Hi, next job: a tracked pool cleaning robot for our own label, made for us under contract. It's for owners of private pools up to 9 x 4 m and 4 m deep who are tired of vacuuming by hand. It has to clean the floor and climb the walls within a 150 minute cycle, driving at 10 m/min or better. It should loosen the film as well as suck up loose dirt, move at least 10 m³ of water an hour, catch everything down to 150 micron and hold about 3 litres, or 3 kg, of wet leaves and sand. People must be able to empty it from above, at the poolside, without tools and without turning it over.

We already buy the power box and its floating cable, so design to those: 30 V DC, 150 W at most, two cores, 8 mm outside diameter. They don't count in your size, weight or cost. The robot has to fit a storage shelf 480 mm deep, 450 mm wide and 330 mm high, and weigh no more than 8.5 kg. Owners will haul it out with one hand while it's still full, so reckon on 130 N at the carrying point, and it must empty itself as it hangs there. It lives in chlorinated water and strong sun, and must be IP68 at the full 4 m.

We're planning 30,000 a year. The factory cost should land near €120, which is tight for this kind of machine, so question every expensive item. The contract maker's line staff change with the season: nothing electrical should be possible to plug in wrongly. How it's built and who supplies what is up to you.

# The design

**What the pool asks for**

A 9 x 4 m floor is 36 m². With a suction mouth 230 mm wide, one full pass is 36 / 0.23 = 157 m, or 14 minutes at 11 m/min. Walls 4 m deep add up to 2 x (9 + 4) x 4 = 104 m², or 41 minutes. That leaves 95 of the 150 minutes for turns and overlap, so simple steering should do. The harder limits are 150 W for pump and traction together, 0.4 bar of water at 4 m, 130 N at the carrying point and the €120.

**Basket in front, pump behind**

Emptying from above puts a lift-out basket under a lid. The obvious stack has the pump under the basket: 21 mm of ground clearance, a 95 mm motor, 36 mm of shaft, a 140 mm basket and 46 mm of lid and nozzle make 338 mm before any walls, over the 330 mm shelf. So they stand side by side. Water enters a mouth in the floor, rises through a duct into the basket, leaves through its mesh into a closed tub, and an axial pump at the rear throws it out of a nozzle on the lid. The mesh stands between the dirt and the impeller.

**One gear motor, two tracks**

Two gear motors would steer easily, but the second adds 700 g, a shaft seal and a driver. At 7.5 + 0.7 = 8.2 of 8.5 kg it might just fit the mass; it doesn't suit the cost. One gear motor therefore drives the left rear wheel, whose track turns the front wheel.

The far track needs a cross shaft. A separate one means another long steel bar with its bushes and pinions. The scrubbing roller already spans the front, so its shaft does the job, with a pinion at each end in the front wheels' ring gears. The far pinion is driven through one-way saw teeth. Forward, both tracks run. To turn, the controller stops the pump and reverses: the teeth overrun, a sprung pawl holds the far track, and the robot swings about it.

The ring gears are moulded into the wheels: 56 teeth to 14, module 2. A 110 rpm gear motor gives 27.5 rpm, and on a 130 mm belt circle that is 11.2 m/min. Rated torque at the wheel is 2.7 x 4 x 0.9 = 9.7 N m. Use needs an estimated 3 N m, of which the roller takes 0.5 x 4 = 2 N m. At the 3.3 N m peak a pinion tooth carries 3.3 / 0.014 = 236 N, about 37 MPa at its root; acetal yields at about 65 MPa, and normal use brings only 9 MPa.

**Tracks and side plates**

The TPU tracks are moulded 2 % short and stretched on, which saves a tensioner. At about 25 MPa stiffness, 0.02 x 25 x 44 x 3 gives 66 N in each run, so some 130 N on each axle. The stainless axles sit in glass-filled PP side plates, with ribs leading the pull to the rim.

Plates and PP tub shrink differently over as much as 273 mm between screws. One round cup on each plate locates it; the other three are slots that point at that one.

**Roller**

The roller turns four times as fast as the wheels and the same way. Its blade tips move at 0.49 m/s against 0.19 m/s of travel, so they scrub and sweep dirt back toward the mouth. Two identical soft mats close round an extruded core and can be changed with the roller in place.

**Pump, jet and weight in water**

The impeller's blades have a pitch of 13 x 360 / 100 = 47 mm. At 2,900 rpm that is 2.3 m/s without slip, or 24 m³/h through its 29 cm² annulus, so 10 m³/h leaves room for losses. The tip gap is about 1.3 mm.

The jet leaves about 60° above the horizontal, rearward. At 10 m³/h through some 21 cm² it gives 2.8 kg/s x 1.3 m/s = 3.6 N: about 3.1 N presses the tracks on a wall and 1.8 N helps the climb. The robot must therefore weigh little under water. Four closed-cell foam blocks, 1.32 litres in all, lift about 13 N and leave an estimated 3 N. The two big ones sit high and the motors low, which keeps it upright; the left side float is larger, to offset the gear motor.

**Keeping 4 m of water out**

Both motors and the board share one ABS box. At 4 m its floor carries 0.039 N/mm² x 199 x 93 mm = 720 N, so four ribs cross it and run up both long walls. An O-ring under 16 screws closes the cover, and each 8 mm shaft leaves through a FKM lip seal. Motors, seals, cable gland and connector are catalogue items; the motors have stainless shafts to order.

**Lifting, draining, emptying**

The carrying bar is at the front, with 34 mm for the fingers behind it. A pull presses the grip against the shell, which passes the load through rim and deck to the chassis. The robot then hangs tail down, so five openings in the tub's rear wall empty it. A rubber flap outside them is sucked shut when the pump runs. Three more flaps drain the floor.

The lid opens to 102° and stays there. A rib lets the basket in one way round only. The flow guide is held by a bayonet and one screw. With the bayonet alone, a hand could reach the impeller at any time, and nothing would keep the pump from starting under it. The screw makes clearing the impeller a job for a screwdriver, and the instructions say to unplug the power box first; the robot itself can't tell. The guide's grille lets nothing thicker than 10 mm through. Below the guide the way is still open: with the basket out, a slim finger can pass the 191 - 179.4 = 11.6 mm slot between the guide's foot and the pump motor's tower, and touch the blades. Short bars on the tower's rim, too close together for a fingertip, must bar it, at the cost of some flow. The model doesn't have these bars yet, which holds up its release.

**Materials and processes**

At 30,000 a year, moulds pay for nearly all plastic pieces. PP serves the wet inside, ASA the sunlit outside, polycarbonate the lid and acetal the gears, wheels and latch. Shafts and pins are stainless 316. Mesh, gaskets and flaps are die-cut, except the two vent flaps, which are moulded with their plugs; foam blocks are sawn. Two side cores form the deck's vents. One wheel mould makes all four wheels.

**Wiring and assembly**

The supply cable passes a flexible guide, a screwed clamp and a gland in the tub's front wall, then hangs slack to its plug on the motor box. Inside, the four board plugs are all different. The supply and pump leads have loops, so the cover can stand 100 mm open while connected.

The roller goes in after the tail cover and the flaps, then the side plates from outside. The motor box slides into a socket of the left plate, which lines up shaft and bush before it is screwed down. Wheels, tracks and mats follow, then cable, deck, shell, basket and lid.

**Check against the brief**

- Size: met, about 436 x 401 x 291 mm over roller, caps and nozzle, for a shelf of 480 x 450 x 330 mm.
- Mass: met, 7.5 kg without cable, of 8.5 kg allowed.
- Speed: met, 11.2 m/min against 10.
- Floor and walls in 150 minutes: to be tested. Without suction under the mouth, a robot that weighs 5 N under water would need a friction coefficient of (5 - 1.8) / 3.1, or about 1, which a wet, slippery wall will hardly give. The side floats therefore hold 0.2 litres more foam than that would take: at 3 N it climbs at (3 - 1.8) / 3.1 = 0.4, but grips the floor less. Weighing the robot under water is to settle their length. That holds for an empty basket; 0.3 kg of quartz sand adds 0.3 x 9.8 x (1 - 1 / 2.65) = 1.8 N, so the controller takes the walls first.
- Loosening film: to be tested with new blades, missed once they wear. The blades reach only 0.5 mm past floor level, so wear soon costs contact. They must be longer, by what a wear test shows and within the 4 mm of room under their hood, yet soft enough not to lift the tracks off the floor; they will take more torque. The model doesn't have these longer blades yet, which holds up its release.
- 10 m³/h: to be tested.
- 150 micron: met at the mesh; the whole is to be tested, also for air still getting out. Two open 3 mm air vents beside the basket and a bare 0.4 mm gap round the left plate's socket in the tub's wall would let a little unfiltered water into the tub. The vents are therefore slots in the side walls of the basket's bay, since a flap has no room beside its flange, and each lies under a 0.6 mm flap that the pump's suction shuts. A foam ring, squeezed between plate and tub from 8 to 6 mm, closes the gap. 3 litres: met, brim full, at 138 x 180 x 123 mm = 3.06 litres; the recesses at the mesh make up for chimney, flap and handle. 3 kg: to be tested.
- Emptying from above without tools or turning over: met; latch, lid and basket move by hand while the robot stands on its tracks.
- 30 V and 150 W: met. Use takes (3.9 + 1) x 24 = 118 W and some 10 W lost in 15 m of cable, which loses 13 W at 5 A. With the pump at full power, the limit would be passed once traction draws more than about (150 - 13) / 24 - 3.9 = 1.8 A, up to (3.9 + 3.5) x 24 = 178 W plus the cable's loss in a stall. The controller therefore throttles the pump so that the robot draws no more than 5 A from the box, or 5 x 30 = 150 W, at the cost of some suction. The cable's two cores suit the 2-pole plug, and its 8 mm the gland, which takes 4.5 to 10 mm.
- 130 N at the grip, and draining: to be tested.
- IP68 at 4 m: to be tested; every motor block gets an air test.
- Chlorine and sun: to be tested by exposure.
- Plugs: met. The four on the board differ. Two like tabs on the pump motor would let its lead be reversed, so it is ordered with one of 4.8 mm and one of 6.3 mm, and its lead is made to match.
- €120: not costed; prices for parts, moulds and assembly have yet to be gathered. The single gear motor, the roller as cross shaft, the moulded ring gears and the stretched tracks serve it.

Other weak spots: in a stall the track may have to carry 12 / 0.065 = 185 N, more than its 130 N of total preload, so one run can go slack. The bridge's limit must come down to less than 130 x 0.065 = 8.45 N m at the wheel, or the tracks be moulded shorter. The axles toe in by an estimated 1° under the tracks' pull, so the plates need stiffer sockets. The tail cover's free edge is estimated to yield at 21 N and must get a rib or a thicker wall. The traction driver is estimated at 130 °C at full rated torque; it needs more copper on the board or a lower current limit. None of this is in the model yet, and all of it is due before release.

design.py (build123d, millimetres) builds the pieces and their assembly, and ends with product, the parts list, where each made piece names the folder of its shop programs. Its other words: bodies: what moves as one, the first standing still; joins: how the copies of a body hold; joints: a tree, each at 0 in the pose drawn; after: joints that move first; holds_by: the pair that keeps a setting, or hand, or load; stops: copies that meet at the end of a range; couples: gears, screws, belts and cables; followers: pushed along until they touch; rolls: how it runs on the floor; springs: their two ends; cables: drawn only; order: each copy with the way it comes from, and how far; show: about six seconds of the product at work; comes_out: pulls right out; along: threaded on before the wire is fixed; in_place: wound, tied or threaded where it sits; limbs: a latch, tab or flap that bends as part of its piece; yearly: how many are made in a year; spec: the ratings, loads, sizes and flows of such a product; drives: what moves each axis; tools: tool points with their payload. Part 1 of 4:

FILE: design.py
"""Tracked pool cleaning robot: 30 V cord, one pump motor, one traction motor, front roller, top basket.

The front is at -y and the cable guide at -x. Water runs from the mouth in the floor through the basket
into the closed tub, and the impeller throws it out of the nozzle. The traction pinion turns the left rear
wheel; its track turns the front wheel, whose ring gear turns the roller; the roller drives the far track through
a toothed one-way clutch. To turn, the controller stops the pump and reverses: the clutch overruns, a pawl holds
the far track, and the robot swings about it.
"""
import math
from functools import cache

from build123d import *


# Mouldings and their screws
WALL = 2.5
DRAFT, SHUT_OFF = 0.6, 3.5  # degrees; the second where the halves of a mould close on each other
CORNER, ROOT = 1.2, 0.8  # radii inside: between walls, and at the roots of ribs
PILOT, CLEAR, BOSS = 3, 4.4, 8  # for thread-forming screws of 3.9
SMALL_PILOT, SMALL_CLEAR, SMALL_BOSS = 2.3, 3.2, 6.5  # for those of 2.9
PILOT_DEPTH = 12.5
POST, POST_CORE = 10, 5.4
PRESS = 0.08  # comes off the bores that hold bushes, seals and pins

# Axles and gearing
AXLE_Y, AXLE_Z = 146, 69
MODULE, RING_TEETH, PINION_TEETH = 2, 56, 14
RATIO = RING_TEETH / PINION_TEETH
MESH_CENTRES = MODULE * (RING_TEETH - PINION_TEETH) / 2
DRIVE_ANGLE, ROLLER_ANGLE = 198, 220  # from +y toward +z, about the rear and the front axle
DRIVE_Y = AXLE_Y + MESH_CENTRES * math.cos(math.radians(DRIVE_ANGLE))
DRIVE_Z = AXLE_Z + MESH_CENTRES * math.sin(math.radians(DRIVE_ANGLE))
ROLLER_Y = -AXLE_Y + MESH_CENTRES * math.cos(math.radians(ROLLER_ANGLE))
ROLLER_Z = AXLE_Z + MESH_CENTRES * math.sin(math.radians(ROLLER_ANGLE))
PINION_X, PINION_HUB, PINION_FACE, PINION_FLOOR, PINION_WELL = 130, 13.3, 12, 15.7, 17
JOURNAL, JOURNAL_SEAT, JOURNAL_PLAY, BUSH_LENGTH = 16, 18, 0.35, 12  # 0.28 of the play is left once the bush is pressed in
AXLE_D, AXLE_SEAT, AXLE_X, AXLE_LENGTH, AXLE_THREAD, AXLE_PLAY = 12, 14, 143, 44.3, 13, 0.2  # and 0.14 of this

# Clutch and backstop of the far track
CLUTCH_X, CLUTCH_D, CLUTCH_SHAFT, CLUTCH_TEETH, CLUTCH_LIFT = 123, 15.6, 9.9, 6, 2.2
DOG_LENGTH, DOG_FLANGE, CLUTCH_FOOT = 8.4, 2.8, CLUTCH_X + CLUTCH_LIFT - PINION_X
CLUTCH_WIRE, CLUTCH_COIL, CLUTCH_COILS, CLUTCH_FREE = 1, 19, 3, 18  # 2 N on the dog
PAWL_X, PAWL_WIDTH, PAWL_SLEEVE, PAWL_HUB, PAWL_SHOULDER, PAWL_PLAY, PAWL_LIFT = 144.5, 10, 5.5, 11.5, 14.4, 0.3, 10
PAWL_END_PLAY = 0.6  # PA6 swells in water
PAWL_GAP, PAWL_R, PAWL_LEAD = 35, 46, 26  # the ring gear's gap that it lies in; its post's radius, and degrees before that gap
PAWL_WIRE, PAWL_COIL_R, PAWL_TURNS, PAWL_PITCH = 0.7, 6.5, 4, 1
PAWL_LEGS = [(-99, 10, 3), (200, 11, 4)]  # each spring leg's direction, and the distance and diameter of the peg that it bears on

# Tracks, wheels, side plates and covers
TRACK_X, TRACK_WIDTH, TRACK_THICK = 156, 44, 3
WHEEL_R, TREAD_HEIGHT, TREADS = 63.5, 2.5, 50
TREAD_PIPS, PIP_X = (7, 19, 32, 44), 20
WHEEL_LUGS, TRACK_TEETH, TOOTH_HEIGHT = 42, 102, 2.5
TRACK_STRETCH = 0.02
WHEEL_X, WHEEL_WIDTH, WHEEL_SHOULDER, WHEEL_RIBS = 144, 52, 22, 21
HUB_D, HUB_FROM, HUB_TO, CAP_SEAT, CAP_R = 20.3, 14.3, 42, 51.5, 34.5
HUB_RIBS, CAP_LEG_Y, CAP_LEG_WIDTH, CAP_LEG = 6, 31.4, 12, CAP_SEAT - HUB_TO + WALL
PLATE_X, PLATE_DEPTH, PLATE_R, SOCKET_DEPTH, BUSH_X = 138, 17.3, 64.7, 19, 142
PLATE_SCREWS, PLATE_BOSS, PLATE_SEAT = [(-120, 98), (-116, 42), (135, 105), (146, 36)], 9.4, 143  # driven from outside, behind the wheels
# The last boss locates the plate. The other cups are slots that point at it, since tub and plate shrink unlike; the second one holds the plate level
CUP_TRAVEL, CUP_ROOM = (2.2, 2.2, 1, 0), (0.6, 0, 0.6, 0)  # each slot's length between centres, and its added width
PLATE_PADS = (32, 120)  # heights of the pads that prop the plate against the track's pull
SOCKET_RIBS = {-AXLE_Y: (20, 66, 120, 180, 250, 300, 340), AXLE_Y: (0, 60, 126, 165, 240, 292)}  # from +y toward +z; they pass beside the pinions and the screws
RIB_CREST, RIB_DIP, CROSS_RIB_Y = 48, 53, 82  # between the two radii those ribs dip to pass under the ring gear
PILOT_X, PILOT_BOSS = 120, 26.6  # the left plate's socket centres the motor box on the pinion's bush
COVER_X, COVER_DEPTH, COVER_LENGTH, COVER_HEIGHT, COVER_SEAT = 197.5, 17, 228, 123, 178
COVER_POSTS = [(-58, 36), (58, 36), (0, -34)]  # from the middle of the track
SIDE_FLOAT_X, SIDE_FLOAT_Z, SIDE_FLOAT_HEIGHT, SIDE_FLOAT_THICK = PLATE_X + WALL + 0.1, 85, 85.6, 54.4
LEFT_FLOAT, RIGHT_FLOAT = 71.5, 44.5  # their lengths offset the gear motor, and leave 3 N of weight under water once all has flooded

# Roller
ROLLER_R, MAT_R, MAT_LENGTH, BLADE_ROWS = 42.5, 28, 130, 18
BLADE_WIDTH, BLADE_PITCH, BLADE_THICK = 19.5, 29.3, 2
MAT_HOLES, MAT_HOLE = [(90, 1), (90, 3), (70, 2), (110, 2), (70, 4)], 4  # angle, blade pitches from the middle
CORE_R, CORE_WALL, CORE_RIBS, CORE_KEYS, MAT_STRETCH, SHAFT_HEX = 25.5, 2, 6, 3, 1.2, 10
MAT_SEAM, SEAM_GAP, DOVETAIL = 270, 1.6, (6.4, 9, 3.2)  # the core's groove for the mats' hems: mouth, floor, depth
MAT_FLIP = 2 * MAT_SEAM - 360  # the far mat and cap are turned by this, to meet the same groove
SHAFT_END, ROLLER_DISC_R, ROLLER_CAP_DEPTH = 146, 29.5, 26
FLOOD_HOLES, FLOOD_D, FLOOD_R = 6, 7, 14.2  # in each cap's floor

# Chassis
TUB_HALF, TUB_TOP, FLOOR_Z, TRAY_TOP, TROUGH_TOP = 133, 146, 21, 108, 78
TUB_FRONT, TUB_REAR, SHELF_HALF, HOOD_R, HOOD_LIP = -144, 163, 149, 46.5, 84
TAIL_Z, TAIL_R, TAIL_COVER_R = 73, 52, 55
SCOOP_DEPTH, SCOOP_TOP, SCOOP_FRONT, SCOOP_ROOT, SCOOP_LIP = 5, 50, 108, 2.8, 2
SCOOPS = [(-80, -67, -37, -36.5), (-22, -18, 18, 22), (36.5, 37, 67, 80)]  # x of foot, top, top, foot
DRAIN_X, DRAIN_SLOT = (-56, 0, 56), 12
DRAIN_Y, DRAIN_HOLE, DRAIN_SCREW_Y, DRAIN_SCREWS = 121, (26, 16), 138.5, (-8, 8)
TAIL_SCREW_Z = 112
TAIL_SCREWS = [(x, TAIL_SCREW_Z) for x in (-95, -32, 32, 95)]
SLUICE_X, SLUICE_Z, SLUICE = (-92, -46, 0, 46, 92), 92, (38, 20)  # empty the tub when the robot hangs by its grip
TAIL_SLOT_X, TAIL_SLOT, TAIL_SLOT_LIP = (-63.5, 0, 63.5), (46, 15), 174.5  # let that water out behind the apron
MOUTH_WIDTH, MOUTH_LENGTH, MOUTH_Y = 230, 36, -82
INLET_WIDTH, INLET_LENGTH, INLET_R, INLET_X, INLET_Y = 110, 22, 6, 22, -88  # off centre for the swirl
SNOUT, SNOUT_WALL, SNOUT_DRAFT, CHIMNEY_GROW = 8, 2, 3.3, 2.8  # the duct's end stands in the basket's chimney
GASKET, GASKET_FITTED = 5, 3.4
GASKET_INSIDE, GASKET_OUTSIDE = CHIMNEY_GROW - 0.4, CHIMNEY_GROW + GASKET
LIP_Y, LIP_SCREWS = MOUTH_Y + MOUTH_LENGTH / 2 + 17, (-95, 0, 95)
SHELF_SCREWS = [(side * 142.5, y) for side in (-1, 1) for y in (-90, 0, 90)]
LINER_SCREWS = [(-55, -138), (55, -138)]
GUIDE_X, GUIDE_Y, GUIDE_Z, GUIDE_HEIGHT, GUIDE_D, SPIGOT_D = -132.5, -202, 120, 61, 27, 21.4
GUIDE_SLOTS = (15.5, 32, 45.5)
SPIGOT_DEPTH, SPIGOT_GRIP, GUIDE_FLANGE = 11, 0.4, 21
CABLE_D, CABLE_X, CABLE_Z = 8, -114, 99
CLAMP_Y, CLAMP_Z, CLAMP_SCREWS, CLAMP_THICK, CLAMP_BITE = -164, CABLE_Z + CABLE_D / 2, (-9.5, 9.5), 3.5, 1.5  # takes the cable's pull
GLAND_THREAD, GLAND_NOTCH = 16, 16.3  # closes the tub's front wall round the cable

# Shell: widest at its crease; the seam, rim, lid and basket slope down to the front
CREASE_Z, SHELL_FRONT, SHELL_REAR, FRONT_LEAN, REAR_LEAN = 152, -207.5, 205, 0.38, 0.23
EAVE = [(152, 169, 62), (156, 164.4, 56), (162, 160.4, 51), (172, 157.2, 48)]  # z, half width, corner radius
SIDE_BOW, END_BOW = 3600, 3000
SEAM_Z, TILT = 229, 2.6
SEAM = (143.7, -181.5, 185.5, 45)  # half width, front, rear, corner radius
FRONT_HEM, REAR_HEM = 89, 101
ARCH = [(136, 65.6), (152, 66.2), (165, 74), (180, 74.5)]  # x, radius about the axles
SHELL_WALL, LINER_TOP, LINER_SLOT = 3.2, 217.8, 128  # the wall is measured level
GRIP_HALF, GRIP_Z, GRIP_R, RECESS_BACK = 80.5, 181, 24, -149.5
WINDOW_HALF, WINDOW_Z, WINDOW_HEIGHT, WINDOW_R = 79.5, 132.3, 37, 13
GRIP_BACK, GRIP_EAR, GRIP_SCREWS = -184, 4.6, [(side * 88, 166) for side in (-1, 1)]  # leaves 34 mm for the fingers
SCALLOP_D, SCALLOP_Z = 33, 124.3
RIB_HALF, RIB_Z, LABEL_Z, LABEL_HEIGHT = 78, 232.5, 196, 61
TOP = Plane(Location((0, 0, SEAM_Z), (TILT, 0, 0)))
LEVEL = Plane(TOP.location.inverse())

# Rim, lid, hinge and latch, measured from the seam
RIM_HEIGHT, LEDGE_Z, SKIRT_Z, REAR_SKIRT_Z, CHANNEL_Z = 25.5, 19.5, -3.5, -22, 2.5
RIM_FOOT, RIM_HEAD = (141.7, -179.5, 183.5, 43), (135.5, -171.5, 176, 38)
GROOVE, OPENING, LID = (126.5, -163, 165.5, 32), (117, -146.5, 141, 22), (124, -160.7, 162.7, 30)
RIM_SCREWS = [(side * 124, y) for side in (-1, 1) for y in (-95, 95)]
RIM_LUGS = [(side * 103, y, z) for side in (-1, 1) for y, z in ((-134.5, 220), (129, 213))]
NOTCH_Y, CATCH_HALF, CATCH_Z, CATCH_HEIGHT, CATCH_PAD = -149, 19.5, 12, 11.5, 1.2
RIM_VENTS = [(side * x, y) for side in (-1, 1) for x, y in ((84, 166), (126, -105))]  # let the air out of the hollow rim, beside the lid's edge
SHELL_VENTS = [(side * x, y) for side in (-1, 1) for x, y in ((84, 173), (128, -112))]
RIM_LIP_HALF, RIM_LIP, RIM_RIB_X = 100, 3, 88
LID_CROWN, LID_APEX_Y, LID_R, LID_WALL = 29.3, -20, 6000, 2.6
HINGE_Y, HINGE_Z, HINGE_HALF, HINGE_PIN, CHEEK = 154, 28, 67, 3, 5
HOOD_FRONT, HOOD_REAR, HOOD_TOP, HOOD_WALL = 143, 163.3, 31, 1.9
HOOD_EDGE, LEAF_RIB = 22.5, (13.8, 16.3)  # the hood's rear edge swings over the leaf's rib to its stop
LEAF_SCREWS, LEAF_HOLE, LEAF_BOSS = [(-50, 7), (50, 7)], 4.5, 13
LEAF_FOOT = CHANNEL_Z + CORNER  # the leaf stands on its cheeks; its plate clears the channel's round corner
NOZZLE_Y, NOZZLE_R, MOUTH_HALF, NOZZLE_FRONT, NOZZLE_REAR = 72, 38.5, 32.5, (67, 58.5), (107.5, 33)
LID_VENTS = [(0, 127), (0, -117), (-82, -151), (82, -151)]
LATCH_Y, LATCH_Z, LATCH_HALF, LATCH_RIB_X, LATCH_PIN, LATCH_PIN_LENGTH = -154, 21, 77.5, 38, 3, 90
LATCH_LAND, LATCH_SHELF, HOOK_R, HOOK_ANGLES = LID[1] - 2.3, (9.3, 13.1), 12.25, (35, 39, 43, 46)
RAMP_FOOT, RAMP_ANGLE, RAMP_R, LATCH_LIP = (NOTCH_Y - 0.4, 1.3), 53, 17, 1.5  # the ramp steepens to 86 degrees at the hook's nose
LID_OPEN, LATCH_OPEN = 102, 30
SPRING_WIRE, SPRING_R, SPRING_TURNS, SPRING_PITCH = 1.1, 2.5, 8, 1.3  # 3.5 to 6 N at the bar
SPRING_LEGS, SPRING_ANGLES = (5.5, 12), (11, 24.7)

# Basket, measured from the seam, and deck
BASKET_WIDTH, BASKET_LENGTH, BASKET_Y, BASKET_TOP, BASKET_DEPTH = 192, 136, -50, 12, 140
BASKET_FLOOR = BASKET_TOP - BASKET_DEPTH
BASKET_LEAN, BASKET_WALL, BASKET_FLANGE, BASKET_RIM = 3.5, 2, 6, 3
MESH_TOP, MESH_BOTTOM, MESH_THICK = -20, -120, 0.5
CHIMNEY, FLAP_THICK, FLAP_SCREWS = 18, 1.5, (-35, 35)
KEY_X, KEY_REACH, KEY_FOOT = 40, 4.5, -15  # a rib that passes the deck one way round only
HANDLE_Z, HANDLE_HALF, HANDLE_REACH, RIVET_GRIP = 2.5, 92.6, 63, 7
DECK_Z = TUB_TOP + WALL
BAY_HALF, BAY_FRONT, BAY_REAR = 107, -127, 28
VENT_Y, VENT_Z, VENT_SLOT, VENT_THICK = 10, 232, (12, 6), 0.6  # let the air out through the bay's side walls, under flaps
VENT_HINGE, VENT_PLUG, VENT_PLUGS = -4, 2.5, (-2.2, 2.2)  # y, diameter and heights of the plugs that hold each flap
POD_X, POD_Y, POD_WIDTH, POD_LENGTH, POD_TOP, SADDLE_TOP = 72, 55, 58, 56, 245, 203
FLOAT_WIDTH, FLOAT_LENGTH, FLOAT_R = POD_WIDTH - 2 * WALL, POD_LENGTH - 2 * WALL, 7.5

# Pump
PUMP_Y, THROAT_D, GRILLE_Z, GRILLE_D, VANES, VANE_DEPTH = 70.5, 64.4, 255, 77, 15, 12
BAYONET_TURN, BAYONET_D, BAYONET_WIDTH, BAYONET_FLANGE = -45, 78, 12, 82  # the impeller's swirl turns it against its stops
TONGUE_ANGLES, TONGUE_THICK, DETENT_ANGLE, DETENT = (-24.2, -9.2), 1.7, -12.2, 0.7  # 12 N/mm: about 0.7 N m to pass
GUIDE_TUBE, GUIDE_FOOT, GUIDE_FLOAT, TOWER_FINS = THROAT_D + 5.2, SADDLE_TOP - 12, 0.8, 4  # it floats in the deck and centres on the pump
GUIDE_LOCK, GUIDE_EAR = (-31.8, 31.8), 12  # from the pump's axis: a screw locks the bayonet, so that only a tool takes the guide off; the slot under its foot still needs bars against fingers
IMPELLER_D, IMPELLER_HUB, IMPELLER_BLADES, BLADE_SWEEP, BLADE_RISE = 62.6, 15, 3, -100, 13

# Motor block
BOX_X, BOX_Y, BOX_WIDTH, BOX_LENGTH, BOX_R = 13.3, 84, 199, 93, 4.5
BOX_FLOOR, BOX_TOP, BOX_WALL, BOX_FLANGE, BOX_LIP = 34, 82, 3.2, 15.5, 4
COVER_Z, COVER_RIB = BOX_TOP + BOX_WALL, 10
TOWER_SPAN = 34  # of the cover's front edge is stiffened by the tower in place of the beam
FLOAT_HEIGHT = POD_TOP - WALL - COVER_Z - COVER_RIB
BOX_SCREW_OFFSET = 11
BOX_SIDE_SCREWS = [(BOX_X + 46.5 * k, BOX_Y + side * (BOX_LENGTH / 2 + BOX_SCREW_OFFSET)) for k in range(-2, 3) for side in (-1, 1)]
BOX_END_SCREWS = [(BOX_X + side * (BOX_WIDTH / 2 + BOX_SCREW_OFFSET), y) for y in (46, 86, 126) for side in (-1, 1)]
BOX_SCREWS = BOX_SIDE_SCREWS + BOX_END_SCREWS
BOX_EARS, EAR_HOLE = [(x, y) for x in (-55, 95) for y in (16, 152)], 5
CORD, CORD_OFFSET, CORD_GROOVE = 2.5, 3.7, (3.4, 1.95)
FRAME_X, FRAME_HEIGHT, FRAME_GAP = (-20, 0, 21, 42), 12, 0.7  # the ribs in the box, and their gap to the gear motor
DRIVE_X, DRIVE_D, GEARBOX_LENGTH, DRIVE_CAN, ENCODER_LENGTH, DRIVE_PCD = 110, 42, 50, 67, 14, 35
PUMP_Z, PUMP_D, PUMP_LENGTH, PUMP_PCD = 175, 63, 95, 36
MOTOR_SHAFT, MOTOR_FLAT, FLAT_LENGTH, SHAFT_LENGTH, MOTOR_BOSS, MOTOR_BOSS_HEIGHT = 8, 7, 16, 36, 25, 2
DRIVE_SEAT, DRIVE_SPOT, PUMP_SEAT, SHAFT_HOLE = DRIVE_X + 6.2, DRIVE_X + 5, PUMP_Z + 4.4, 13.2
SEAL_D, SEAL_WIDTH, SEAL_BOSS, SLEEVE_PLAY = 16, 7, 21.4, 0.03
SOCKET_AT, SOCKET_THREAD, PLUG_THREAD, PLUG_HEIGHT, PLUG_TAIL = (-52, 108), 16, 12, 32, 38
BOARD_X, BOARD_Z, BOARD_WIDTH, BOARD_LENGTH, BOARD_THICK, BOARD_R = -54.5, 41.3, 60, 86, 1.6, 4
BOARD_HOLES = [(x, y) for x in (-25.5, 25.5) for y in (-38, 38)]
BOARD_PLUGS = {"supply": (-17.2, 24), "pump": (-16, -28), "traction": (20, 26), "encoder": (24.5, 6)}
DESICCANT_AT = (72, 58)


# Features that many pieces share

def lean(length, angle=DRAFT):
    return abs(length) * math.tan(math.radians(angle))


def polar(radius, angle):
    return radius * math.cos(math.radians(angle)), radius * math.sin(math.radians(angle))


def figure(*points):
    """A polygon; a third number rounds that corner."""
    with BuildSketch() as sketch:
        Polygon(*(p[:2] for p in points), align=None)
        for x, y, radius in (p for p in points if len(p) == 3):
            fillet(sketch.vertices().sort_by_distance((x, y, 0))[0], radius)
    return sketch.sketch


def rounded(width, length, radius, at=(0, 0)):
    with BuildSketch() as sketch:
        with Locations(at):
            RectangleRounded(width, length, radius) if radius > 0 else Rectangle(width, length)
    return sketch.sketch


def sector(inner, outer, start, end):
    """Part of a ring, between two angles."""
    with BuildSketch() as sketch:
        Circle(outer)
        Circle(inner, mode=Mode.SUBTRACT)
        add(figure((0, 0), polar(2 * outer, start), polar(2 * outer, end)), mode=Mode.INTERSECT)
    return sketch.sketch


def plan(half, front, rear, radius, inset=0):
    """The body's outline from above: four slightly bowed sides and round corners."""
    half, front, rear, radius = half - inset, front + inset, rear - inset, radius - inset
    x, sag = half - ((rear - front) / 2) ** 2 / (2 * SIDE_BOW), half ** 2 / (2 * END_BOW)
    corners = [(x, front + sag), (x, rear - sag), (-x, rear - sag), (-x, front + sag)]
    middles = [(half, (front + rear) / 2), (0, rear), (-half, (front + rear) / 2), (0, front)]
    with BuildSketch() as sketch:
        with BuildLine():
            for k in range(4):
                ThreePointArc(corners[k], middles[k], corners[(k + 1) % 4])
        make_face()
        fillet(sketch.vertices(), radius)
    return sketch.sketch


def plate_outline(radius, half=AXLE_Y):
    """Round both axles."""
    with BuildSketch() as sketch:
        SlotCenterToCenter(2 * half, 2 * radius)
    return sketch.sketch


def prism(outline, start, end, on=Plane.XY):
    with BuildPart() as solid:
        with BuildSketch(on.offset(start)):
            add(outline)
        extrude(amount=end - start)
    return solid.part


def lofted(*sections, on=Plane.XY, ruled=True):
    """Through sections (outline, height) or (outline, plane)."""
    with BuildPart() as solid:
        for outline, place in sections:
            with BuildSketch(place if isinstance(place, Plane) else on.offset(place)):
                add(outline)
        loft(ruled=ruled)
    return solid.part


def pad(width, length, radius, start, end, at=(0, 0), draft=DRAFT, on=Plane.XY):
    """A block that has its size at start and narrows by its draft toward end; a negative draft widens it."""
    d = lean(end - start, draft)
    far = rounded(width - 2 * d, length - 2 * d, max(radius - d, 0.2) if radius else 0, at)
    return lofted((rounded(width, length, radius, at), start), (far, end), on=on)


def wall_of(outline, start, end, inset=0, draft=DRAFT, on=Plane.XY):
    """A drafted body on one of the body's outlines."""
    return lofted((plan(*outline, inset), start), (plan(*outline, inset + lean(end - start, draft)), end), on=on)


def spun(*points, at=(0, 0), on=Plane.XY):
    """A section (radius, height) turned about the plane's normal."""
    with BuildPart() as solid:
        with BuildSketch(Plane.XZ):
            add(figure(*points))
        revolve(axis=Axis.Z)
    return solid.part.moved(on.location * Location(at))


def peg(diameter, start, end, at=(0, 0), draft=DRAFT, on=Plane.XY):
    return spun((0, start), (diameter / 2, start), (diameter / 2 - lean(end - start, draft), end), (0, end), at=at, on=on)


def rounded_end(body, end, radius):
    """With the edges of its lowest (0) or highest (-1) face rounded."""
    with BuildPart() as solid:
        add(body)
        fillet(solid.faces().sort_by(Axis.Z)[end].edges(), radius)
    return solid.part


def edges_at(builder, z):
    return [e for e in builder.edges() if all(abs((e @ k).Z - z) < 0.01 for k in (0, 0.5, 1))]


def hole(diameter, start, end, at=(0, 0), on=Plane.XY):
    return peg(diameter, start, end, at, 0, on)


def pilot(mouth, way, at, depth=PILOT_DEPTH, diameter=PILOT, on=Plane.XY):
    """A cored hole with a lead-in, for a thread-forming screw."""
    r, slope = diameter / 2, lean(depth / 2)
    section = [(0, -1), (r + 0.45, -1), (r + 0.45, 0), (r + slope, 0.5), (r - slope, depth), (0, depth)]
    return spun(*((x, mouth + way * z) for x, z in section), at=at, on=on)


def post_core(top, foot, at):
    """What hollows a tall screw post from below."""
    return [peg(POST_CORE, top - PILOT_DEPTH + 1, foot - 1, at, -DRAFT), pilot(top, -1, at)]


def gear_outline(teeth, root, tip, thinner):
    """Involute teeth of 20 degrees, one on +x; thinner comes off every flank, root and tip."""
    pitch = MODULE * teeth / 2
    base = pitch * math.cos(math.radians(20))

    def flank(radius):
        roll = math.acos(min(base / radius, 1))
        involute = math.tan(math.radians(20)) - math.radians(20) - math.tan(roll) + roll
        return math.degrees((math.pi * MODULE / 4 - thinner * 1.1) / pitch + involute)

    radii, edges, step = (root - thinner, pitch, tip - thinner), [], 360 / teeth
    for k in range(teeth):
        rising = [polar(r, k * step - flank(r)) for r in radii]
        falling = [polar(r, k * step + flank(r)) for r in reversed(radii)]
        edges += [Edge.make_three_point_arc(*rising), Edge.make_line(rising[-1], falling[0]), Edge.make_three_point_arc(*falling),
                  Edge.make_line(falling[-1], polar(radii[0], (k + 1) * step - flank(radii[0])))]
    return Face(Wire(edges))


def hexagon(across_flats):
    with BuildSketch() as sketch:
        RegularPolygon(across_flats / 2, 6, major_radius=False)
    return sketch.sketch


def waisted(section, start, end, waist):
    """A driving bore that fits at its waist and opens by its draft toward both ends."""
    return lofted(*((section(0.04 + lean(z - waist)), z) for z in (start, waist, end)))


def hex_bore(play):
    """Fits the roller's shaft."""
    return hexagon(SHAFT_HEX + 2 * play)


def d_bore(play):
    """Fits the motors' 8 mm shafts with their flat."""
    with BuildSketch() as sketch:
        Circle(MOTOR_SHAFT / 2 + play)
        with Locations((MOTOR_FLAT + play, 0)):
            Rectangle(MOTOR_SHAFT, MOTOR_SHAFT, mode=Mode.SUBTRACT)
    return sketch.sketch


# Shell, rim, liner, lid

def eave_outline(z, half, radius, inset):
    rise = z - CREASE_Z
    return plan(half, SHELL_FRONT + rise * FRONT_LEAN, SHELL_REAR - rise * REAR_LEAN, radius, inset)


@cache
def shell_walls(inset, top):
    return lofted((eave_outline(*EAVE[-1], inset), EAVE[-1][0]), (plan(*SEAM, inset + top * 0.25), TOP.offset(top)))


@cache
def shell_body(inset=0, top=0):
    """Apron, flared eave and leaning walls; with an inset, the room inside."""
    foot = FRONT_HEM - 4 - inset
    slope = lean(CREASE_Z - foot) * (-1 if inset else 1)
    with BuildPart() as body:
        add(lofted((eave_outline(*EAVE[0], inset + slope), foot), (eave_outline(*EAVE[0], inset), CREASE_Z)))
        add(lofted(*((eave_outline(*row, inset), row[0]) for row in EAVE), ruled=False))
        add(shell_walls(inset, top))
    return body.part


def grip_notch(grow=0):
    half, z, radius = GRIP_HALF + 0.3 + grow, GRIP_Z - 0.5 - grow, GRIP_R + grow
    return prism(figure((-half, z, radius), (half, z, radius), (half + lean(80), z + 80), (-half - lean(80), z + 80)), 135, 215, Plane.XZ)


def window_outline(grow=0):
    return rounded(2 * (WINDOW_HALF + grow), WINDOW_HEIGHT + 2 * grow, WINDOW_R + grow, (0, WINDOW_Z))


def scallop():
    """Narrowest at the crease, where the mould parts."""
    foot, top = FRONT_HEM - 5, 215
    return spun((0, foot), *((SCALLOP_D / 2 + lean(z - CREASE_Z), z) for z in (foot, CREASE_Z, top)), (0, top), at=(GUIDE_X, GUIDE_Y))


@cache
def shell_room():
    with BuildPart() as room:
        add(shell_body(SHELL_WALL, -WALL))
        fillet(room.faces().sort_by(Axis.Z)[-1].edges() + edges_at(room, CREASE_Z), SHELL_WALL / 2)
    return room.part


def hem_cuts():
    """What the apron's lower edge leaves open: over the tracks, along both hems and beside the cable guide."""
    cuts, eave = [], EAVE[0][1]
    for side in (-1, 1):
        cuts.append(lofted(*((plate_outline(radius), side * x) for x, radius in ARCH), on=Plane.YZ.shift_origin((0, 0, AXLE_Z))))
    rear = [(126, REAR_HEM, 45), (eave + 5, 146), (eave + 5, 70)]
    cuts.append(prism(figure(*rear, *((-p[0], *p[1:]) for p in reversed(rear))), 0, -220, Plane.XZ))
    left = [(122, FRONT_HEM, 18), (134, 119, 40), (eave + 5, 146), (eave + 5, 70)]
    right = [(-eave - 5, 70), (-eave - 5, 146), (-143, SCALLOP_Z), (-115, SCALLOP_Z), (-114, FRONT_HEM, 14)]
    cuts.append(prism(figure(*left, *right), 0, 220, Plane.XZ))
    return cuts


def make_shell():
    with BuildPart() as shell:
        add(shell_body())
        add(prism(rounded(2 * RIB_HALF + 2, LABEL_HEIGHT, 13, (0, LABEL_Z)), -170, -210, Plane.XZ) - shell_body(0.3), mode=Mode.SUBTRACT)  # label field
        add(shell_room(), mode=Mode.SUBTRACT)
        add(grip_notch(), mode=Mode.SUBTRACT)
        fillet([e for e in shell.edges(Select.NEW) if e.center().Y < SHELL_FRONT + (e.center().Z - CREASE_Z) * FRONT_LEAN + 2.6], 1.2)
        add(lofted((window_outline(-0.4), 198), (window_outline(0.5), 212), on=Plane.XZ), mode=Mode.SUBTRACT)
        fillet([e for e in shell.edges(Select.NEW) if e.center().Y < SHELL_FRONT + 2.2], 0.9)
        add(peg(SCALLOP_D + 2 * WALL, TRAY_TOP + 1, 215, (GUIDE_X, GUIDE_Y), -DRAFT) & shell_body(SHELL_WALL / 2, -WALL / 2))
        add(scallop(), mode=Mode.SUBTRACT)
        for cut in hem_cuts():
            add(cut, mode=Mode.SUBTRACT)
        add(prism(plan(*OPENING, -3.5), -5, 2, TOP), mode=Mode.SUBTRACT)
        add([hole(CLEAR, -4, 1, at, TOP) for at in RIM_SCREWS], mode=Mode.SUBTRACT)
        add([hole(6, -4, 1, at, TOP) for at in SHELL_VENTS], mode=Mode.SUBTRACT)
        rib = rounded(2 * RIB_HALF, 3.4, 1.6, (0, RIB_Z)), rounded(2 * RIB_HALF - 4, 2, 0.9, (0, RIB_Z))
        add(lofted((rib[0], -183.6), (rib[1], -188.5), on=Plane.XZ))
    return shell.part


def rim_body(inset, start, end):
    def at(z):
        return plan(*(a + (b - a) * z / RIM_HEIGHT for a, b in zip(RIM_FOOT, RIM_HEAD)), inset), z
    return lofted(at(start), at(end))


def rim_opening(grow, start, end):
    return lofted(*((plan(*OPENING, math.copysign(lean(LEDGE_Z - z), LEDGE_Z - z) - grow), z) for z in (start, end)))


def rim_skirt(top):
    """How deep the opening's wall reaches: it steps down toward the rear."""
    return prism(figure((-200, SKIRT_Z), (70, SKIRT_Z), (95, REAR_SKIRT_Z), (200, REAR_SKIRT_Z), (200, top), (-200, top)), -140, 140, Plane.YZ)


def rim_channel(grow, start):
    """Behind the rear wall: the hinge leaf lies in it and the lid's rear edge swings down into it."""
    edge = OPENING[2] + WALL - grow
    slope = lean(RIM_HEIGHT + 2)
    if grow:
        wall, keep = wall_of(GROOVE, RIM_HEIGHT + 1, start, -grow), (edge + slope, start)
    else:
        wall, keep = rounded_end(wall_of(GROOVE, RIM_HEIGHT + 1, start), 0, CORNER), (edge + slope, start, ROOT)
    return wall & prism(figure(keep, (200, start), (200, RIM_HEIGHT + 2), (edge, RIM_HEIGHT + 2)), -140, 140, Plane.YZ)


def rim_notch(grow, start, end):
    def at(z):
        half, back = GRIP_HALF + grow + lean(z - SKIRT_Z + 2), NOTCH_Y + grow + lean(z - SKIRT_Z + 2)
        return figure((-half - 0.6, -200), (half + 0.6, -200), (half, back, 13 + grow), (-half, back, 13 + grow)), z
    return lofted(at(start), at(end))


def leaf_seat():
    """Where the leaf's screws bear on the bowed rear wall; its normal points to the front."""
    x, z = LEAF_SCREWS[0]
    return Plane.XZ.offset(x ** 2 / (2 * END_BOW) + lean(LEDGE_Z - z) + 0.04 - OPENING[2])


def rim_lug(x, y, start, end, grow=0):
    """Set off toward its corner, for a wide root."""
    return hole(24 + grow, start, end, (x + math.copysign(3.2, x), y + math.copysign(3.2, y)), LEVEL)


def rim_vents():
    """Slots in the groove's wall, up to the roof of the hollow."""
    top = RIM_HEIGHT - WALL - 0.1
    return [pad(10, 5, 0, top, -1, (x, y), -SHUT_OFF) if y > 0 else pad(5, 10, 0, top, LEDGE_Z - WALL - 1, (x, y), -SHUT_OFF) for x, y in RIM_VENTS]


def make_rim(drilled=True):
    with BuildPart() as rim:
        add(rim_body(0, 0, RIM_HEIGHT))
        fillet(rim.edges().group_by(Axis.Z)[-1], 1.2)
        add(wall_of(RIM_FOOT, -1, RIM_HEIGHT + 1, 0.35), mode=Mode.INTERSECT)  # a land at the seam
        with BuildPart(mode=Mode.SUBTRACT) as hollow:  # the underside
            add(rim_body(WALL, -1, RIM_HEIGHT - WALL))
            add(wall_of(GROOVE, RIM_HEIGHT + 1, LEDGE_Z - WALL, -WALL), mode=Mode.SUBTRACT)
            add(rim_channel(WALL, CHANNEL_Z - WALL), mode=Mode.SUBTRACT)
            fillet(edges_at(hollow, RIM_HEIGHT - WALL), CORNER)
            add(rim_notch(WALL, -2, RIM_HEIGHT), mode=Mode.SUBTRACT)
        add(rim_opening(WALL, REAR_SKIRT_Z - 1, LEDGE_Z) & rim_skirt(LEDGE_Z - 1))
        roots = [e for e in rim.edges(Select.NEW) if e.length > 20]
        fillet([e for e in roots if abs(e.center().Z - LEDGE_Z + WALL) < 0.01 or e.center().Y > OPENING[2] and abs(e.center().Z) < 0.01], CORNER)
        add([peg(BOSS - 0.5, 0, LEDGE_Z - 1, at, -DRAFT) for at in RIM_SCREWS])
        add(rounded_end(wall_of(GROOVE, RIM_HEIGHT + 1, LEDGE_Z), 0, CORNER), mode=Mode.SUBTRACT)
        add(rim_channel(0, CHANNEL_Z), mode=Mode.SUBTRACT)
        notch, top = HINGE_HALF + CHEEK / 2, LEDGE_Z + RIM_LIP
        for x0, x1 in ((-RIM_LIP_HALF, -notch - CHEEK), (CHEEK - notch, notch - CHEEK), (notch + CHEEK, RIM_LIP_HALF)):  # the rear wall's lip
            add(prism(figure((x0, LEDGE_Z - 1), (x1, LEDGE_Z - 1), (x1 - 0.5, top, 2), (x0 + 0.5, top, 2)), 5 - OPENING[2], 0.1 - OPENING[2] - WALL, Plane.XZ))
        crest = figure((NOTCH_Y + 0.25, LEDGE_Z - 1), (NOTCH_Y + 0.3, LEDGE_Z + CATCH_PAD, 1.5), (NOTCH_Y + 4, LEDGE_Z + CATCH_PAD), (NOTCH_Y + 4, LEDGE_Z - 1))
        add(prism(crest, -CATCH_HALF - 1.5, CATCH_HALF + 1.5, Plane.YZ))  # the latch's ramps ride over its round edge
        add(rim_opening(0, REAR_SKIRT_Z - 2, RIM_HEIGHT), mode=Mode.SUBTRACT)
        add(rim_vents(), mode=Mode.SUBTRACT)
        add([pad(3.6, 3.2, 0, REAR_SKIRT_Z, LEDGE_Z, (side * RIM_RIB_X, OPENING[2] - 1.5)) for side in (-1, 1)])
        add(rim_notch(0, SKIRT_Z - 1, RIM_HEIGHT + 1), mode=Mode.SUBTRACT)
        for x, y, z in RIM_LUGS:
            add(rim_lug(x, y, z, z + 3) & rim_opening(WALL / 2, REAR_SKIRT_Z - 2, LEDGE_Z))
            add(hole(CLEAR, z - 1, z + 4, (x, y), LEVEL), mode=Mode.SUBTRACT)
        add([pilot(0, 1, at, LEDGE_Z - 3) for at in RIM_SCREWS], mode=Mode.SUBTRACT)
        add(prism(rounded(2 * CATCH_HALF, CATCH_HEIGHT, 1, (0, CATCH_Z - CATCH_HEIGHT / 2)), 140, 155, Plane.XZ), mode=Mode.SUBTRACT)
        if drilled:
            add([hole(LEAF_HOLE, 1, -6, at, leaf_seat()) for at in LEAF_SCREWS], mode=Mode.SUBTRACT)
    return rim.part


def liner_pocket(grow):
    """One recess behind both openings and the bar between them, drafted toward the front, with a rounded back."""
    def outline(more):
        half, z = GRIP_HALF + more, WINDOW_Z - WINDOW_HEIGHT / 2 - more
        return figure((-half, z, WINDOW_R + more), (half, z, WINDOW_R + more), (half, 260), (-half, 260))
    with BuildPart() as pocket:
        add(lofted((outline(grow - 0.3), -RECESS_BACK - grow), (outline(grow + 0.5), 215), on=Plane.XZ))
        rear = pocket.faces().sort_by(Axis.Y)[-1]
        fillet([e for e in rear.edges() if e.center().Z < 255], 11 + grow)
    return pocket.part


def ear_room(x, z):
    """In front of a boss for the grip; it notches the liner's side wall."""
    return pad(18, 13, 0, -GRIP_BACK, 215, (x - math.copysign(3, x), z), -SHUT_OFF, Plane.XZ)


def liner_drain(foot=TRAY_TOP):
    return prism(rounded(LINER_SLOT, 20, 3, (0, SHELL_FRONT - 1.5)), foot, WINDOW_Z)


def make_liner():
    with BuildPart() as liner:
        add(liner_pocket(WALL))
        for x, y in LINER_SCREWS:  # forked lugs under the deck's front screws
            fork = [(8.2, RECESS_BACK + 1 - y), (7.9, 5, 1), (CLEAR / 2 + 0.2, 5), (CLEAR / 2, -2.2, 2)]
            wedge = figure((y - 25, DECK_Z), (y + 6, DECK_Z), (y + 6, DECK_Z + WALL - lean(6)), (y - 25, DECK_Z + WALL + lean(25)))
            add(prism(figure(*((x + p[0], y + p[1], *p[2:]) for p in fork), *((x - p[0], y + p[1], *p[2:]) for p in reversed(fork))), DECK_Z - 1, DECK_Z + 4) & prism(wedge, -90, 90, Plane.YZ))
        for x, z in GRIP_SCREWS:
            add([peg(BOSS, -GRIP_BACK, -GRIP_BACK - 14, (x, z), on=Plane.XZ), pad(5, 2.4, 0, -GRIP_BACK, -GRIP_BACK - 14, (x - math.copysign(4, x), z), on=Plane.XZ)])
            add([ear_room(x, z), pilot(-GRIP_BACK, -1, (x, z), on=Plane.XZ)], mode=Mode.SUBTRACT)
        add(liner_pocket(0), mode=Mode.SUBTRACT)
        add(shell_body(SHELL_WALL + 0.3, -WALL - 0.3), mode=Mode.INTERSECT)
        add(prism(figure((-220, LINER_TOP + 0.7), (-140, LINER_TOP - 0.1), (-140, 270), (-220, 270)), -100, 100, Plane.YZ), mode=Mode.SUBTRACT)
        add(liner_drain(), mode=Mode.SUBTRACT)
    return liner.part


def grip_body(inset):
    """Fills the bar's back between the two openings; with an inset, its hollow."""
    half, low, high = GRIP_HALF - 0.5 - inset, WINDOW_Z + WINDOW_HEIGHT / 2 + inset, GRIP_Z - inset
    slope = lean(GRIP_BACK + 210)
    with BuildPart() as body:
        add(lofted(*((figure((-half - k, low - k), (half + k, low - k), (half + k, high + k), (-half - k, high + k)), y) for k, y in ((-slope, -GRIP_BACK + inset), (0, 210))), on=Plane.XZ))
        fillet(body.faces().sort_by(Axis.Y)[-1].edges().filter_by(Axis.X), 5 - inset)
    return body.part


def make_grip():
    """The back of the carrying bar: a ribbed channel that the fingers close round, and that presses on the shell."""
    with BuildPart() as grip:
        add(grip_body(0))
        for cell in (grip_body(WALL) - [pad(2, 60, 0, -GRIP_BACK, 211, (x, GRIP_Z - 15), on=Plane.XZ) for x in (-48, -16, 16, 48)]).solids():
            add(cell.fillet(CORNER, [e for e in cell.edges() if abs((e % 0.5).X) < 0.5 and e.center().Y > -209]), mode=Mode.SUBTRACT)
        for x, z in GRIP_SCREWS:
            add(pad(15, 12, 2, GRIP_EAR - GRIP_BACK, -GRIP_BACK, (x - math.copysign(2.5, x), z), on=Plane.XZ))
            add(hole(CLEAR, -GRIP_BACK - 1, GRIP_EAR + 1 - GRIP_BACK, (x, z), Plane.XZ), mode=Mode.SUBTRACT)
        add(shell_body(SHELL_WALL + 0.3, -WALL - 0.3), mode=Mode.INTERSECT)
    return grip.part


def lid_height(x, y):
    return LID_CROWN - (x ** 2 + (y - LID_APEX_Y) ** 2) / (2 * LID_R)


@cache
def lid_dome(lower):
    """The lid's crown is part of one large sphere."""
    with BuildPart() as dome:
        with BuildSketch(Plane.YZ, mode=Mode.PRIVATE) as section:
            with BuildLine():
                crown, sag = LID_CROWN - lower, 250 ** 2 / (2 * LID_R)
                front, rear = (LID_APEX_Y - 250, crown - sag), (LID_APEX_Y + 250, crown - sag)
                ThreePointArc(front, (LID_APEX_Y, crown), rear)
                Polyline(rear, (rear[0], -30), (front[0], -30), front)
            make_face()
        axis = Axis((0, 0, crown - LID_R), (0, 1, 0))
        revolve(section.sketch.rotate(axis, -1.6), axis, 3.2)
    return dome.part


def nozzle_body(inset, past=0):
    """From the round foot to the slanted mouth, which opens up and back."""
    (y0, z0), (y1, z1) = NOZZLE_FRONT, NOZZLE_REAR
    mouth = Plane((0, (y0 + y1) / 2, (z0 + z1) / 2), x_dir=(1, 0, 0), z_dir=(0, z0 - z1, y1 - y0)).offset(past)
    foot = Plane((0, NOZZLE_Y, LID_CROWN - LID_WALL - 3 - past))

    def ring(a, b, fullness):
        points = [[math.copysign(abs(c) ** (2 / fullness), c) for c in polar(1, 22.5 * k)] for k in range(16)]
        return Face(Wire(Edge.make_spline([(a * u, b * v) for u, v in points], periodic=True, parameters=list(range(17)))))
    length = math.hypot(y1 - y0, z1 - z0) / 2
    return lofted((ring(NOZZLE_R + 1 - inset, NOZZLE_R + 1 - inset, 2), foot), (ring(MOUTH_HALF - inset, length - inset, 2.3), mouth))


def hinge_hood(inset):
    front, rear, top, half = HOOD_FRONT + inset, HOOD_REAR - inset, HOOD_TOP - inset, HINGE_HALF - 2.9 * inset
    outline = figure((front - 0.15, LEDGE_Z - inset), (rear + 0.15, LEDGE_Z - inset), (rear, top, 4.5 - inset), (front, top, 2.8 - inset))
    return prism(outline, -90, 90, Plane.YZ) & pad(2 * half, 40, 0, LEDGE_Z - 3, HOOD_TOP + 1, (0, HINGE_Y - 5))


def lid_lug(y, z, radius, x0, x1):
    top = lid_height(x0, y) - LID_WALL / 2
    outline = figure((y - radius - 0.2, top), (y - radius, z - radius, radius - 0.1), (y + radius, z - radius, radius - 0.1), (y + radius + 0.2, top))
    return prism(outline, x0, x1, Plane.YZ) & pad(abs(x1 - x0), 30, 0, top + 1, z - radius - 1, ((x0 + x1) / 2, y))


def latch_room(grow=0):
    """Where the lid's front skirt is left out."""
    return pad(2 * (GRIP_HALF + grow), 14, 0, LID_CROWN - LID_WALL, LEDGE_Z - 1, (0, LID[1]), -SHUT_OFF)

def make_lid():
    frame = (BASKET_WIDTH / 2 + 4.5, BASKET_Y - BASKET_LENGTH / 2 - 5, BASKET_Y + BASKET_LENGTH / 2 + 5, 11)
    under = LID_CROWN - LID_WALL
    with BuildPart() as lid:
        add(wall_of(LID, LEDGE_Z, LID_CROWN + 1) & lid_dome(0))
        fillet(lid.faces().sort_by(SortBy.AREA)[-2:].sort_by(Axis.Z)[-1].edges(), 2)
        add(hinge_hood(0))
        add(nozzle_body(0))
        fillet([e for e in lid.edges(Select.NEW) if e.center().Z > lid_height(0, NOZZLE_Y + NOZZLE_R) - 1], 4)
        add(rounded_end(wall_of(LID, LEDGE_Z - 1, LID_CROWN, 2.2) & lid_dome(LID_WALL), -1, CORNER), mode=Mode.SUBTRACT)
        add(hinge_hood(HOOD_WALL), mode=Mode.SUBTRACT)
        add(prism(rounded(2 * HINGE_HALF + CHEEK, 12, 0, (0, HOOD_REAR)), LEDGE_Z - 1, HOOD_EDGE), mode=Mode.SUBTRACT)
        add(latch_room() & lid_dome(LID_WALL), mode=Mode.SUBTRACT)
        for side in (-1, 1):  # slots for the hinge leaf's cheeks
            add(pad(CHEEK + 0.9, 26, 1, LEDGE_Z - 1, HOOD_TOP + 1, (side * (HINGE_HALF + CHEEK / 2 + 0.2), HOOD_FRONT + 13), -DRAFT), mode=Mode.SUBTRACT)
        add(nozzle_body(2.3, 0.2), mode=Mode.SUBTRACT)
        add(spun((NOZZLE_R + 1.2, under - 3.4), (NOZZLE_R + 2.8, under - 3.4), (NOZZLE_R + 2.9, under), (NOZZLE_R + 1.1, under), at=(0, NOZZLE_Y)))  # the collar over the grille
        fillet(lid.edges(Select.NEW), ROOT)
        rib = wall_of(frame, BASKET_TOP + 0.3, under + 1, 0, -1) - wall_of(frame, BASKET_TOP - 1, under + 2, 1.5, 1)
        add(rib & lid_dome(LID_WALL / 2))  # the frame that holds the basket down
        fillet(lid.edges(Select.NEW), ROOT)
        for side in (-1, 1):
            add(lid_lug(LATCH_Y, LATCH_Z, 3.7, side * (LATCH_RIB_X + 1.5), side * (LATCH_RIB_X + 4.7)))
        for k in range(-2, 3):  # gussets behind the front edge
            gusset = figure((NOTCH_Y + 1, under), (NOTCH_Y + 1.2, under - 5), (NOTCH_Y + 9, under - 1.4), (NOTCH_Y + 9, under))
            add(prism(gusset, 8 * k - 0.7, 8 * k + 0.7, Plane.YZ))
        add(hole(HINGE_PIN + 0.2, -HINGE_HALF - 1, HINGE_HALF + 1, (HINGE_Y, HINGE_Z), Plane.YZ), mode=Mode.SUBTRACT)
        add(hole(LATCH_PIN + 0.25, -50, 50, (LATCH_Y, LATCH_Z), Plane.YZ), mode=Mode.SUBTRACT)
        add([hole(LATCH_PIN + 1, side * 90, side * 130, (LATCH_Y, LATCH_Z), Plane.YZ) for side in (-1, 1)], mode=Mode.SUBTRACT)  # the pin's way in
        add([hole(3.4, under - 3, LID_CROWN + 1, at) for at in LID_VENTS], mode=Mode.SUBTRACT)
    return lid.part


def make_hinge_leaf():
    front, top, neck = OPENING[2] + WALL + 0.3, HOOD_TOP - HOOD_WALL - 0.4, HOOD_FRONT + HOOD_WALL + 0.6
    (cos, sin), drop, (under, over) = polar(1, LID_OPEN), HINGE_Z - HOOD_EDGE, LEAF_RIB
    edge = HOOD_REAR + 0.1 - HINGE_Y, HOOD_REAR - HOOD_WALL - HINGE_Y
    (low_y, low_z), (high_y, high_z) = ((HINGE_Y + y * cos - drop * sin, HINGE_Z - y * sin - drop * cos) for y in edge)  # where the hood's edge comes to lie
    stop = figure((front, under - 2), (front + WALL, under - 2), (front + WALL, under - 0.13, CORNER), (HINGE_Y + 4, under), (HINGE_Y + 4, over), (HINGE_Y - 2, over + 0.1), (low_y + 2.3, low_z - 2.7), (low_y - 0.1, low_z - 0.5), (high_y, high_z), (front, high_z + 0.05))
    bar = figure((front, high_z - 1), (front, HOOD_EDGE + 0.8), (neck, HOOD_EDGE + 1.2, ROOT), (neck, top, 0.6), (neck + 2.7, top - 0.05, 0.6), (neck + 2.7, HOOD_EDGE + 0.8), (high_y, high_z), (high_y - 0.6, high_z - 0.9))
    back = GROOVE[2] - 1.4  # the cheeks brace the leaf against the channel's rear wall
    cheek = figure((front, CHANNEL_Z, 0.9), (back, CHANNEL_Z + 0.2, CORNER), (back + 0.2, LEDGE_Z - 1), (HOOD_REAR - 0.5, LEDGE_Z + 1), (HOOD_REAR - 0.5, HOOD_TOP - 0.1, 3), (front, HOOD_TOP + 0.1, 1))
    with BuildPart() as leaf:
        add(prism(rounded(2 * HINGE_HALF + CHEEK, 12, 0, (0, LEAF_FOOT + 6)), -front, -front - WALL, Plane.XZ))
        add(prism(stop, -HINGE_HALF - 1, HINGE_HALF + 1, Plane.YZ))  # stops the open lid
        add(prism(bar, -90, 90, Plane.YZ) & pad(2 * HINGE_HALF - 14, 70, 0, -front, -HINGE_Y, on=Plane.XZ))
        add([peg(BOSS, -front - 1, -front - LEAF_BOSS, at, on=Plane.XZ) for at in LEAF_SCREWS])
        for side in (-1, 1):
            add(prism(cheek, -90, 90, Plane.YZ) & pad(CHEEK + 0.2, 70, 0, -front, -GROOVE[2], (side * (HINGE_HALF + CHEEK / 2 + 0.2), 0), on=Plane.XZ))
            add(pad(4, 2 * HOOD_EDGE, 0, 1 - front, -GROOVE[2], (side * (HINGE_HALF + CHEEK + 0.4), 0), -DRAFT, Plane.XZ), mode=Mode.SUBTRACT)  # thinner below its eye
        add(hole(HINGE_PIN - PRESS, -80, 80, (HINGE_Y, HINGE_Z), Plane.YZ), mode=Mode.SUBTRACT)
        add([pilot(-front, -1, at, LEAF_BOSS + 1, on=Plane.XZ) for at in LEAF_SCREWS], mode=Mode.SUBTRACT)
    return leaf.part


def knurled_pin(diameter, length):  # the knurl that bites into one eye isn't drawn
    end, r = length / 2, diameter / 2
    with BuildPart() as pin:
        add(spun((0, -end), (r - 0.4, -end), (r, 0.4 - end), (r, end - 0.4), (r - 0.4, end), (0, end)))
    return pin.part


def make_hinge_pin():
    return knurled_pin(HINGE_PIN, 2 * (HINGE_HALF + CHEEK))


def make_latch_pin():
    return knurled_pin(LATCH_PIN, LATCH_PIN_LENGTH)


def hook_face():
    """Concentric with the latch's pin, so that a pull on the lid can't turn the latch."""
    return [(LATCH_Y + y, LATCH_Z + z) for y, z in (polar(HOOK_R, angle - 90) for angle in HOOK_ANGLES)]


def make_latch():
    top, foot, head, land, (low, high) = RIM_HEIGHT - 1.2, RIM_FOOT[1] + 1.5, RIM_HEAD[1] + 1.6, LATCH_LAND, LATCH_SHELF
    bar = figure((foot, 0.5, 0.8), (foot + 6, 0.6), (foot + 6, 2.6), (foot + 3.3, 2.8, CORNER), (head + 1.7, top - 2.4, CORNER), (land, top - 2.2), (land, top - 0.1), (head, top, 1.2))
    end = figure((foot + 1.5, 1), (foot + 8, 1.2), (land, 12), (land, top - 1), (head + 0.8, top - 1))
    tail = lid_height(LATCH_RIB_X, LATCH_Y + 6) - LID_WALL - 0.05
    edge = LID[1] + LATCH_RIB_X ** 2 / (2 * END_BOW) - LATCH_Y, lid_height(LATCH_RIB_X, LID[1]) - LID_WALL - LATCH_Z
    stop_y, stop_z = polar(math.hypot(*edge), math.degrees(math.atan2(edge[1], edge[0])) + LATCH_OPEN + 0.3)  # meets the lid's front edge
    rib = figure((foot + 1.5, 1), (foot + 6, 1.2), (NOTCH_Y - 3, low), (NOTCH_Y - 0.3, low), (NOTCH_Y - 0.3, LATCH_Z + 2.3), (LATCH_Y + 6.5, LATCH_Z + 2.4), (LATCH_Y + 6.5, tail), (LATCH_Y + 4, tail),
                 (LATCH_Y + 2, LATCH_Z + 3.4), (LATCH_Y - 1.5, LATCH_Z + 3.4), (LATCH_Y + stop_y, LATCH_Z + stop_z), (land, top - 2.1), (head + 0.8, top - 2))
    face = hook_face()
    (_, throat), (tip_y, tip_z) = face[0], face[-1]
    nose, knee = (tip_y + 0.35, tip_z - 0.4), (tip_y, RAMP_FOOT[1] + lean(tip_y - RAMP_FOOT[0], RAMP_ANGLE), RAMP_R)
    hook = figure((NOTCH_Y - 2, low), (tip_y - 0.6, low), nose, *reversed(face), (NOTCH_Y - 2, throat))
    ramp = figure((foot + 1.5, 0.9), RAMP_FOOT, knee, nose, (NOTCH_Y, low + 0.2), (foot + 5, low + 1))  # rides over the rim; its push passes the pin at 36 degrees or more
    with BuildPart() as latch:
        add(prism(bar, -90, 90, Plane.YZ) & pad(2 * LATCH_HALF, 60, 0, -foot, -NOTCH_Y - 3, on=Plane.XZ))
        for side in (-1, 1):
            for outline, x, thick in ((end, LATCH_HALF - 1.2, 2.4), (rib, LATCH_RIB_X, 2.7), (ramp, CATCH_HALF - 5, 2.2)):
                add(prism(outline, -90, 90, Plane.YZ) & pad(thick, 60, 0, -foot, -NOTCH_Y - 5, (side * x, 0), on=Plane.XZ))
        add(prism(figure((foot + 4, low - 0.2), (NOTCH_Y - 0.6, low), (NOTCH_Y - 0.6, high), (foot + 5.3, high + 0.25)), -LATCH_RIB_X, LATCH_RIB_X, Plane.YZ))
        fillet([e for e in latch.edges() if e.length > 4.5 and 4 < e.center().Z < top - 4 and e.is_interior], CORNER)  # the roots of ribs and shelf
        add(prism(rounded(2 * LATCH_RIB_X, 2 * LATCH_LIP, 1.4, (0, 0.5)), -foot - 2.6, -foot - 5, Plane.XZ))  # the finger's lip
        add(prism(hook, -CATCH_HALF + 1.5, CATCH_HALF - 1.5, Plane.YZ))
        add(hole(LATCH_PIN - PRESS, -50, 50, (LATCH_Y, LATCH_Z), Plane.YZ), mode=Mode.SUBTRACT)
    return latch.part


def spring_path():
    """The latch spring's wire about z: the short leg bears on the lid, the long one on the latch."""
    (up, down), (short, long) = SPRING_ANGLES, SPRING_LEGS
    sweep = 360 * SPRING_TURNS + 180 - up - down
    coil = Edge.make_helix(SPRING_PITCH, SPRING_PITCH * sweep / 360, SPRING_R, lefthand=True).rotate(Axis.Z, 90 - up)
    first, last = (Vector(way.X, way.Y, 0).normalized() for way in (coil % 0, coil % 1))
    return sweep, [Edge.make_line(coil @ 0 - first * short, coil @ 0), coil, Edge.make_line(coil @ 1, coil @ 1 + last * long)]


def torsion_spring(edges, wire):
    path = Wire(edges)
    with BuildPart() as spring:
        with BuildSketch(Plane(path @ 0, z_dir=path % 0)):
            Circle(wire / 2)
        sweep(path=path, transition=Transition.TRANSFORMED)
    return spring.part


def make_latch_spring():
    return torsion_spring(spring_path()[1], SPRING_WIRE)


def plate_clearance(grow):
    """The room of the right-hand side plate's nose."""
    return hole(2 * (PLATE_R + 0.4 + grow), -PLATE_X + 0.6 + grow, -170, (-AXLE_Y, AXLE_Z), Plane.YZ)


def make_cable_guide():
    r, spigot, foot, flange = GUIDE_D / 2, (SPIGOT_D + SPIGOT_GRIP) / 2, -SPIGOT_DEPTH, SCALLOP_Z - GUIDE_Z - 0.1
    with BuildPart() as guide:
        add(spun((7.55, foot), (spigot - 1, foot), (spigot, foot + 1.5), (spigot, 0), (r, 0, 0.8), (r, 4), (r - 0.4, 25), (r - 2.7, GUIDE_HEIGHT, 1), (8.3, GUIDE_HEIGHT)))
        add(plate_clearance(WALL + 0.4).moved(Location((-GUIDE_X, -GUIDE_Y, -GUIDE_Z))) & prism(rounded(40, 40, 0), foot - 1, 0), mode=Mode.SUBTRACT)  # the flat that clocks it
        add(prism(rounded(18, 16, 2, (0, foot - 1)), 0, -16, Plane.XZ), mode=Mode.SUBTRACT)  # the cable's way out
        add(prism(sector(r - 2, GUIDE_FLANGE, 30, 100), 0, flange))  # the flange that the shell holds down
        for z in GUIDE_SLOTS:  # let it bend with the cable
            for side in (-1, 1):
                slot = figure((side * 2.5, z - 2, 1.6), (side * 16, z - 2.6), (side * 16, z + 2.6), (side * 2.5, z + 2, 1.6))
                add(prism(slot, -16, 16, Plane.YZ), mode=Mode.SUBTRACT)
    return guide.part


def make_cable_clamp():
    """Its rib cranks the cable down between two ribs of the chassis."""
    with BuildPart() as clamp:
        add(pad(2 * CLAMP_SCREWS[1] + 10, 10, 4, 0, CLAMP_THICK))
        add(prism(figure((-1.3, 1), (-1.1, -CLAMP_BITE, 0.8), (1.1, -CLAMP_BITE, 0.8), (1.3, 1)), -5, 5, Plane.YZ))
        with Locations(*((x, 0) for x in CLAMP_SCREWS)):
            Hole(CLEAR / 2)
    return clamp.part


# Chassis, tail cover and deck

def tub_half(z):
    return TUB_HALF - lean(TUB_TOP - z)


def tail_profile(radius, front):
    """The floor and the round tail, seen from the side."""
    floor, rear = TAIL_Z - radius, AXLE_Y + radius
    with BuildSketch() as sketch:
        with BuildLine():
            RadiusArc((AXLE_Y, floor), (rear, TAIL_Z), -radius)
            Polyline((rear, TAIL_Z), (rear + lean(100), TAIL_Z + 100), (front, TAIL_Z + 100), (front, floor), (AXLE_Y, floor))
        make_face()
    return sketch.sketch


def roller_bay(grow):
    r, lip = HOOD_R + grow, HOOD_LIP + grow
    start = (ROLLER_Y - math.sqrt(r ** 2 - (lip - ROLLER_Z) ** 2), lip)
    with BuildSketch() as sketch:
        with BuildLine():
            ThreePointArc(start, (ROLLER_Y, ROLLER_Z + r), (ROLLER_Y + r, ROLLER_Z))
            Polyline((ROLLER_Y + r, ROLLER_Z), (ROLLER_Y + r + 0.6, 0), (-230, 0), (-230, lip), start)
        make_face()
    return prism(sketch.sketch, -150, 150, Plane.YZ)


@cache
def tub(inset):
    low, high = tub_half(0) - inset, 2 * TUB_HALF - tub_half(0) - inset
    with BuildPart() as body:
        add(prism(tail_profile(TAIL_R - inset, -215), -140, 140, Plane.YZ))
        add(prism(figure((-low, 0), (low, 0), (high, 2 * TUB_TOP), (-high, 2 * TUB_TOP)), -220, 220, Plane.XZ), mode=Mode.INTERSECT)
        add(wall_of((EAVE[0][1], SHELL_FRONT, 260, EAVE[0][2]), 180, 10, SHELL_WALL + inset), mode=Mode.INTERSECT)
        add(roller_bay(inset), mode=Mode.SUBTRACT)
    return body.part
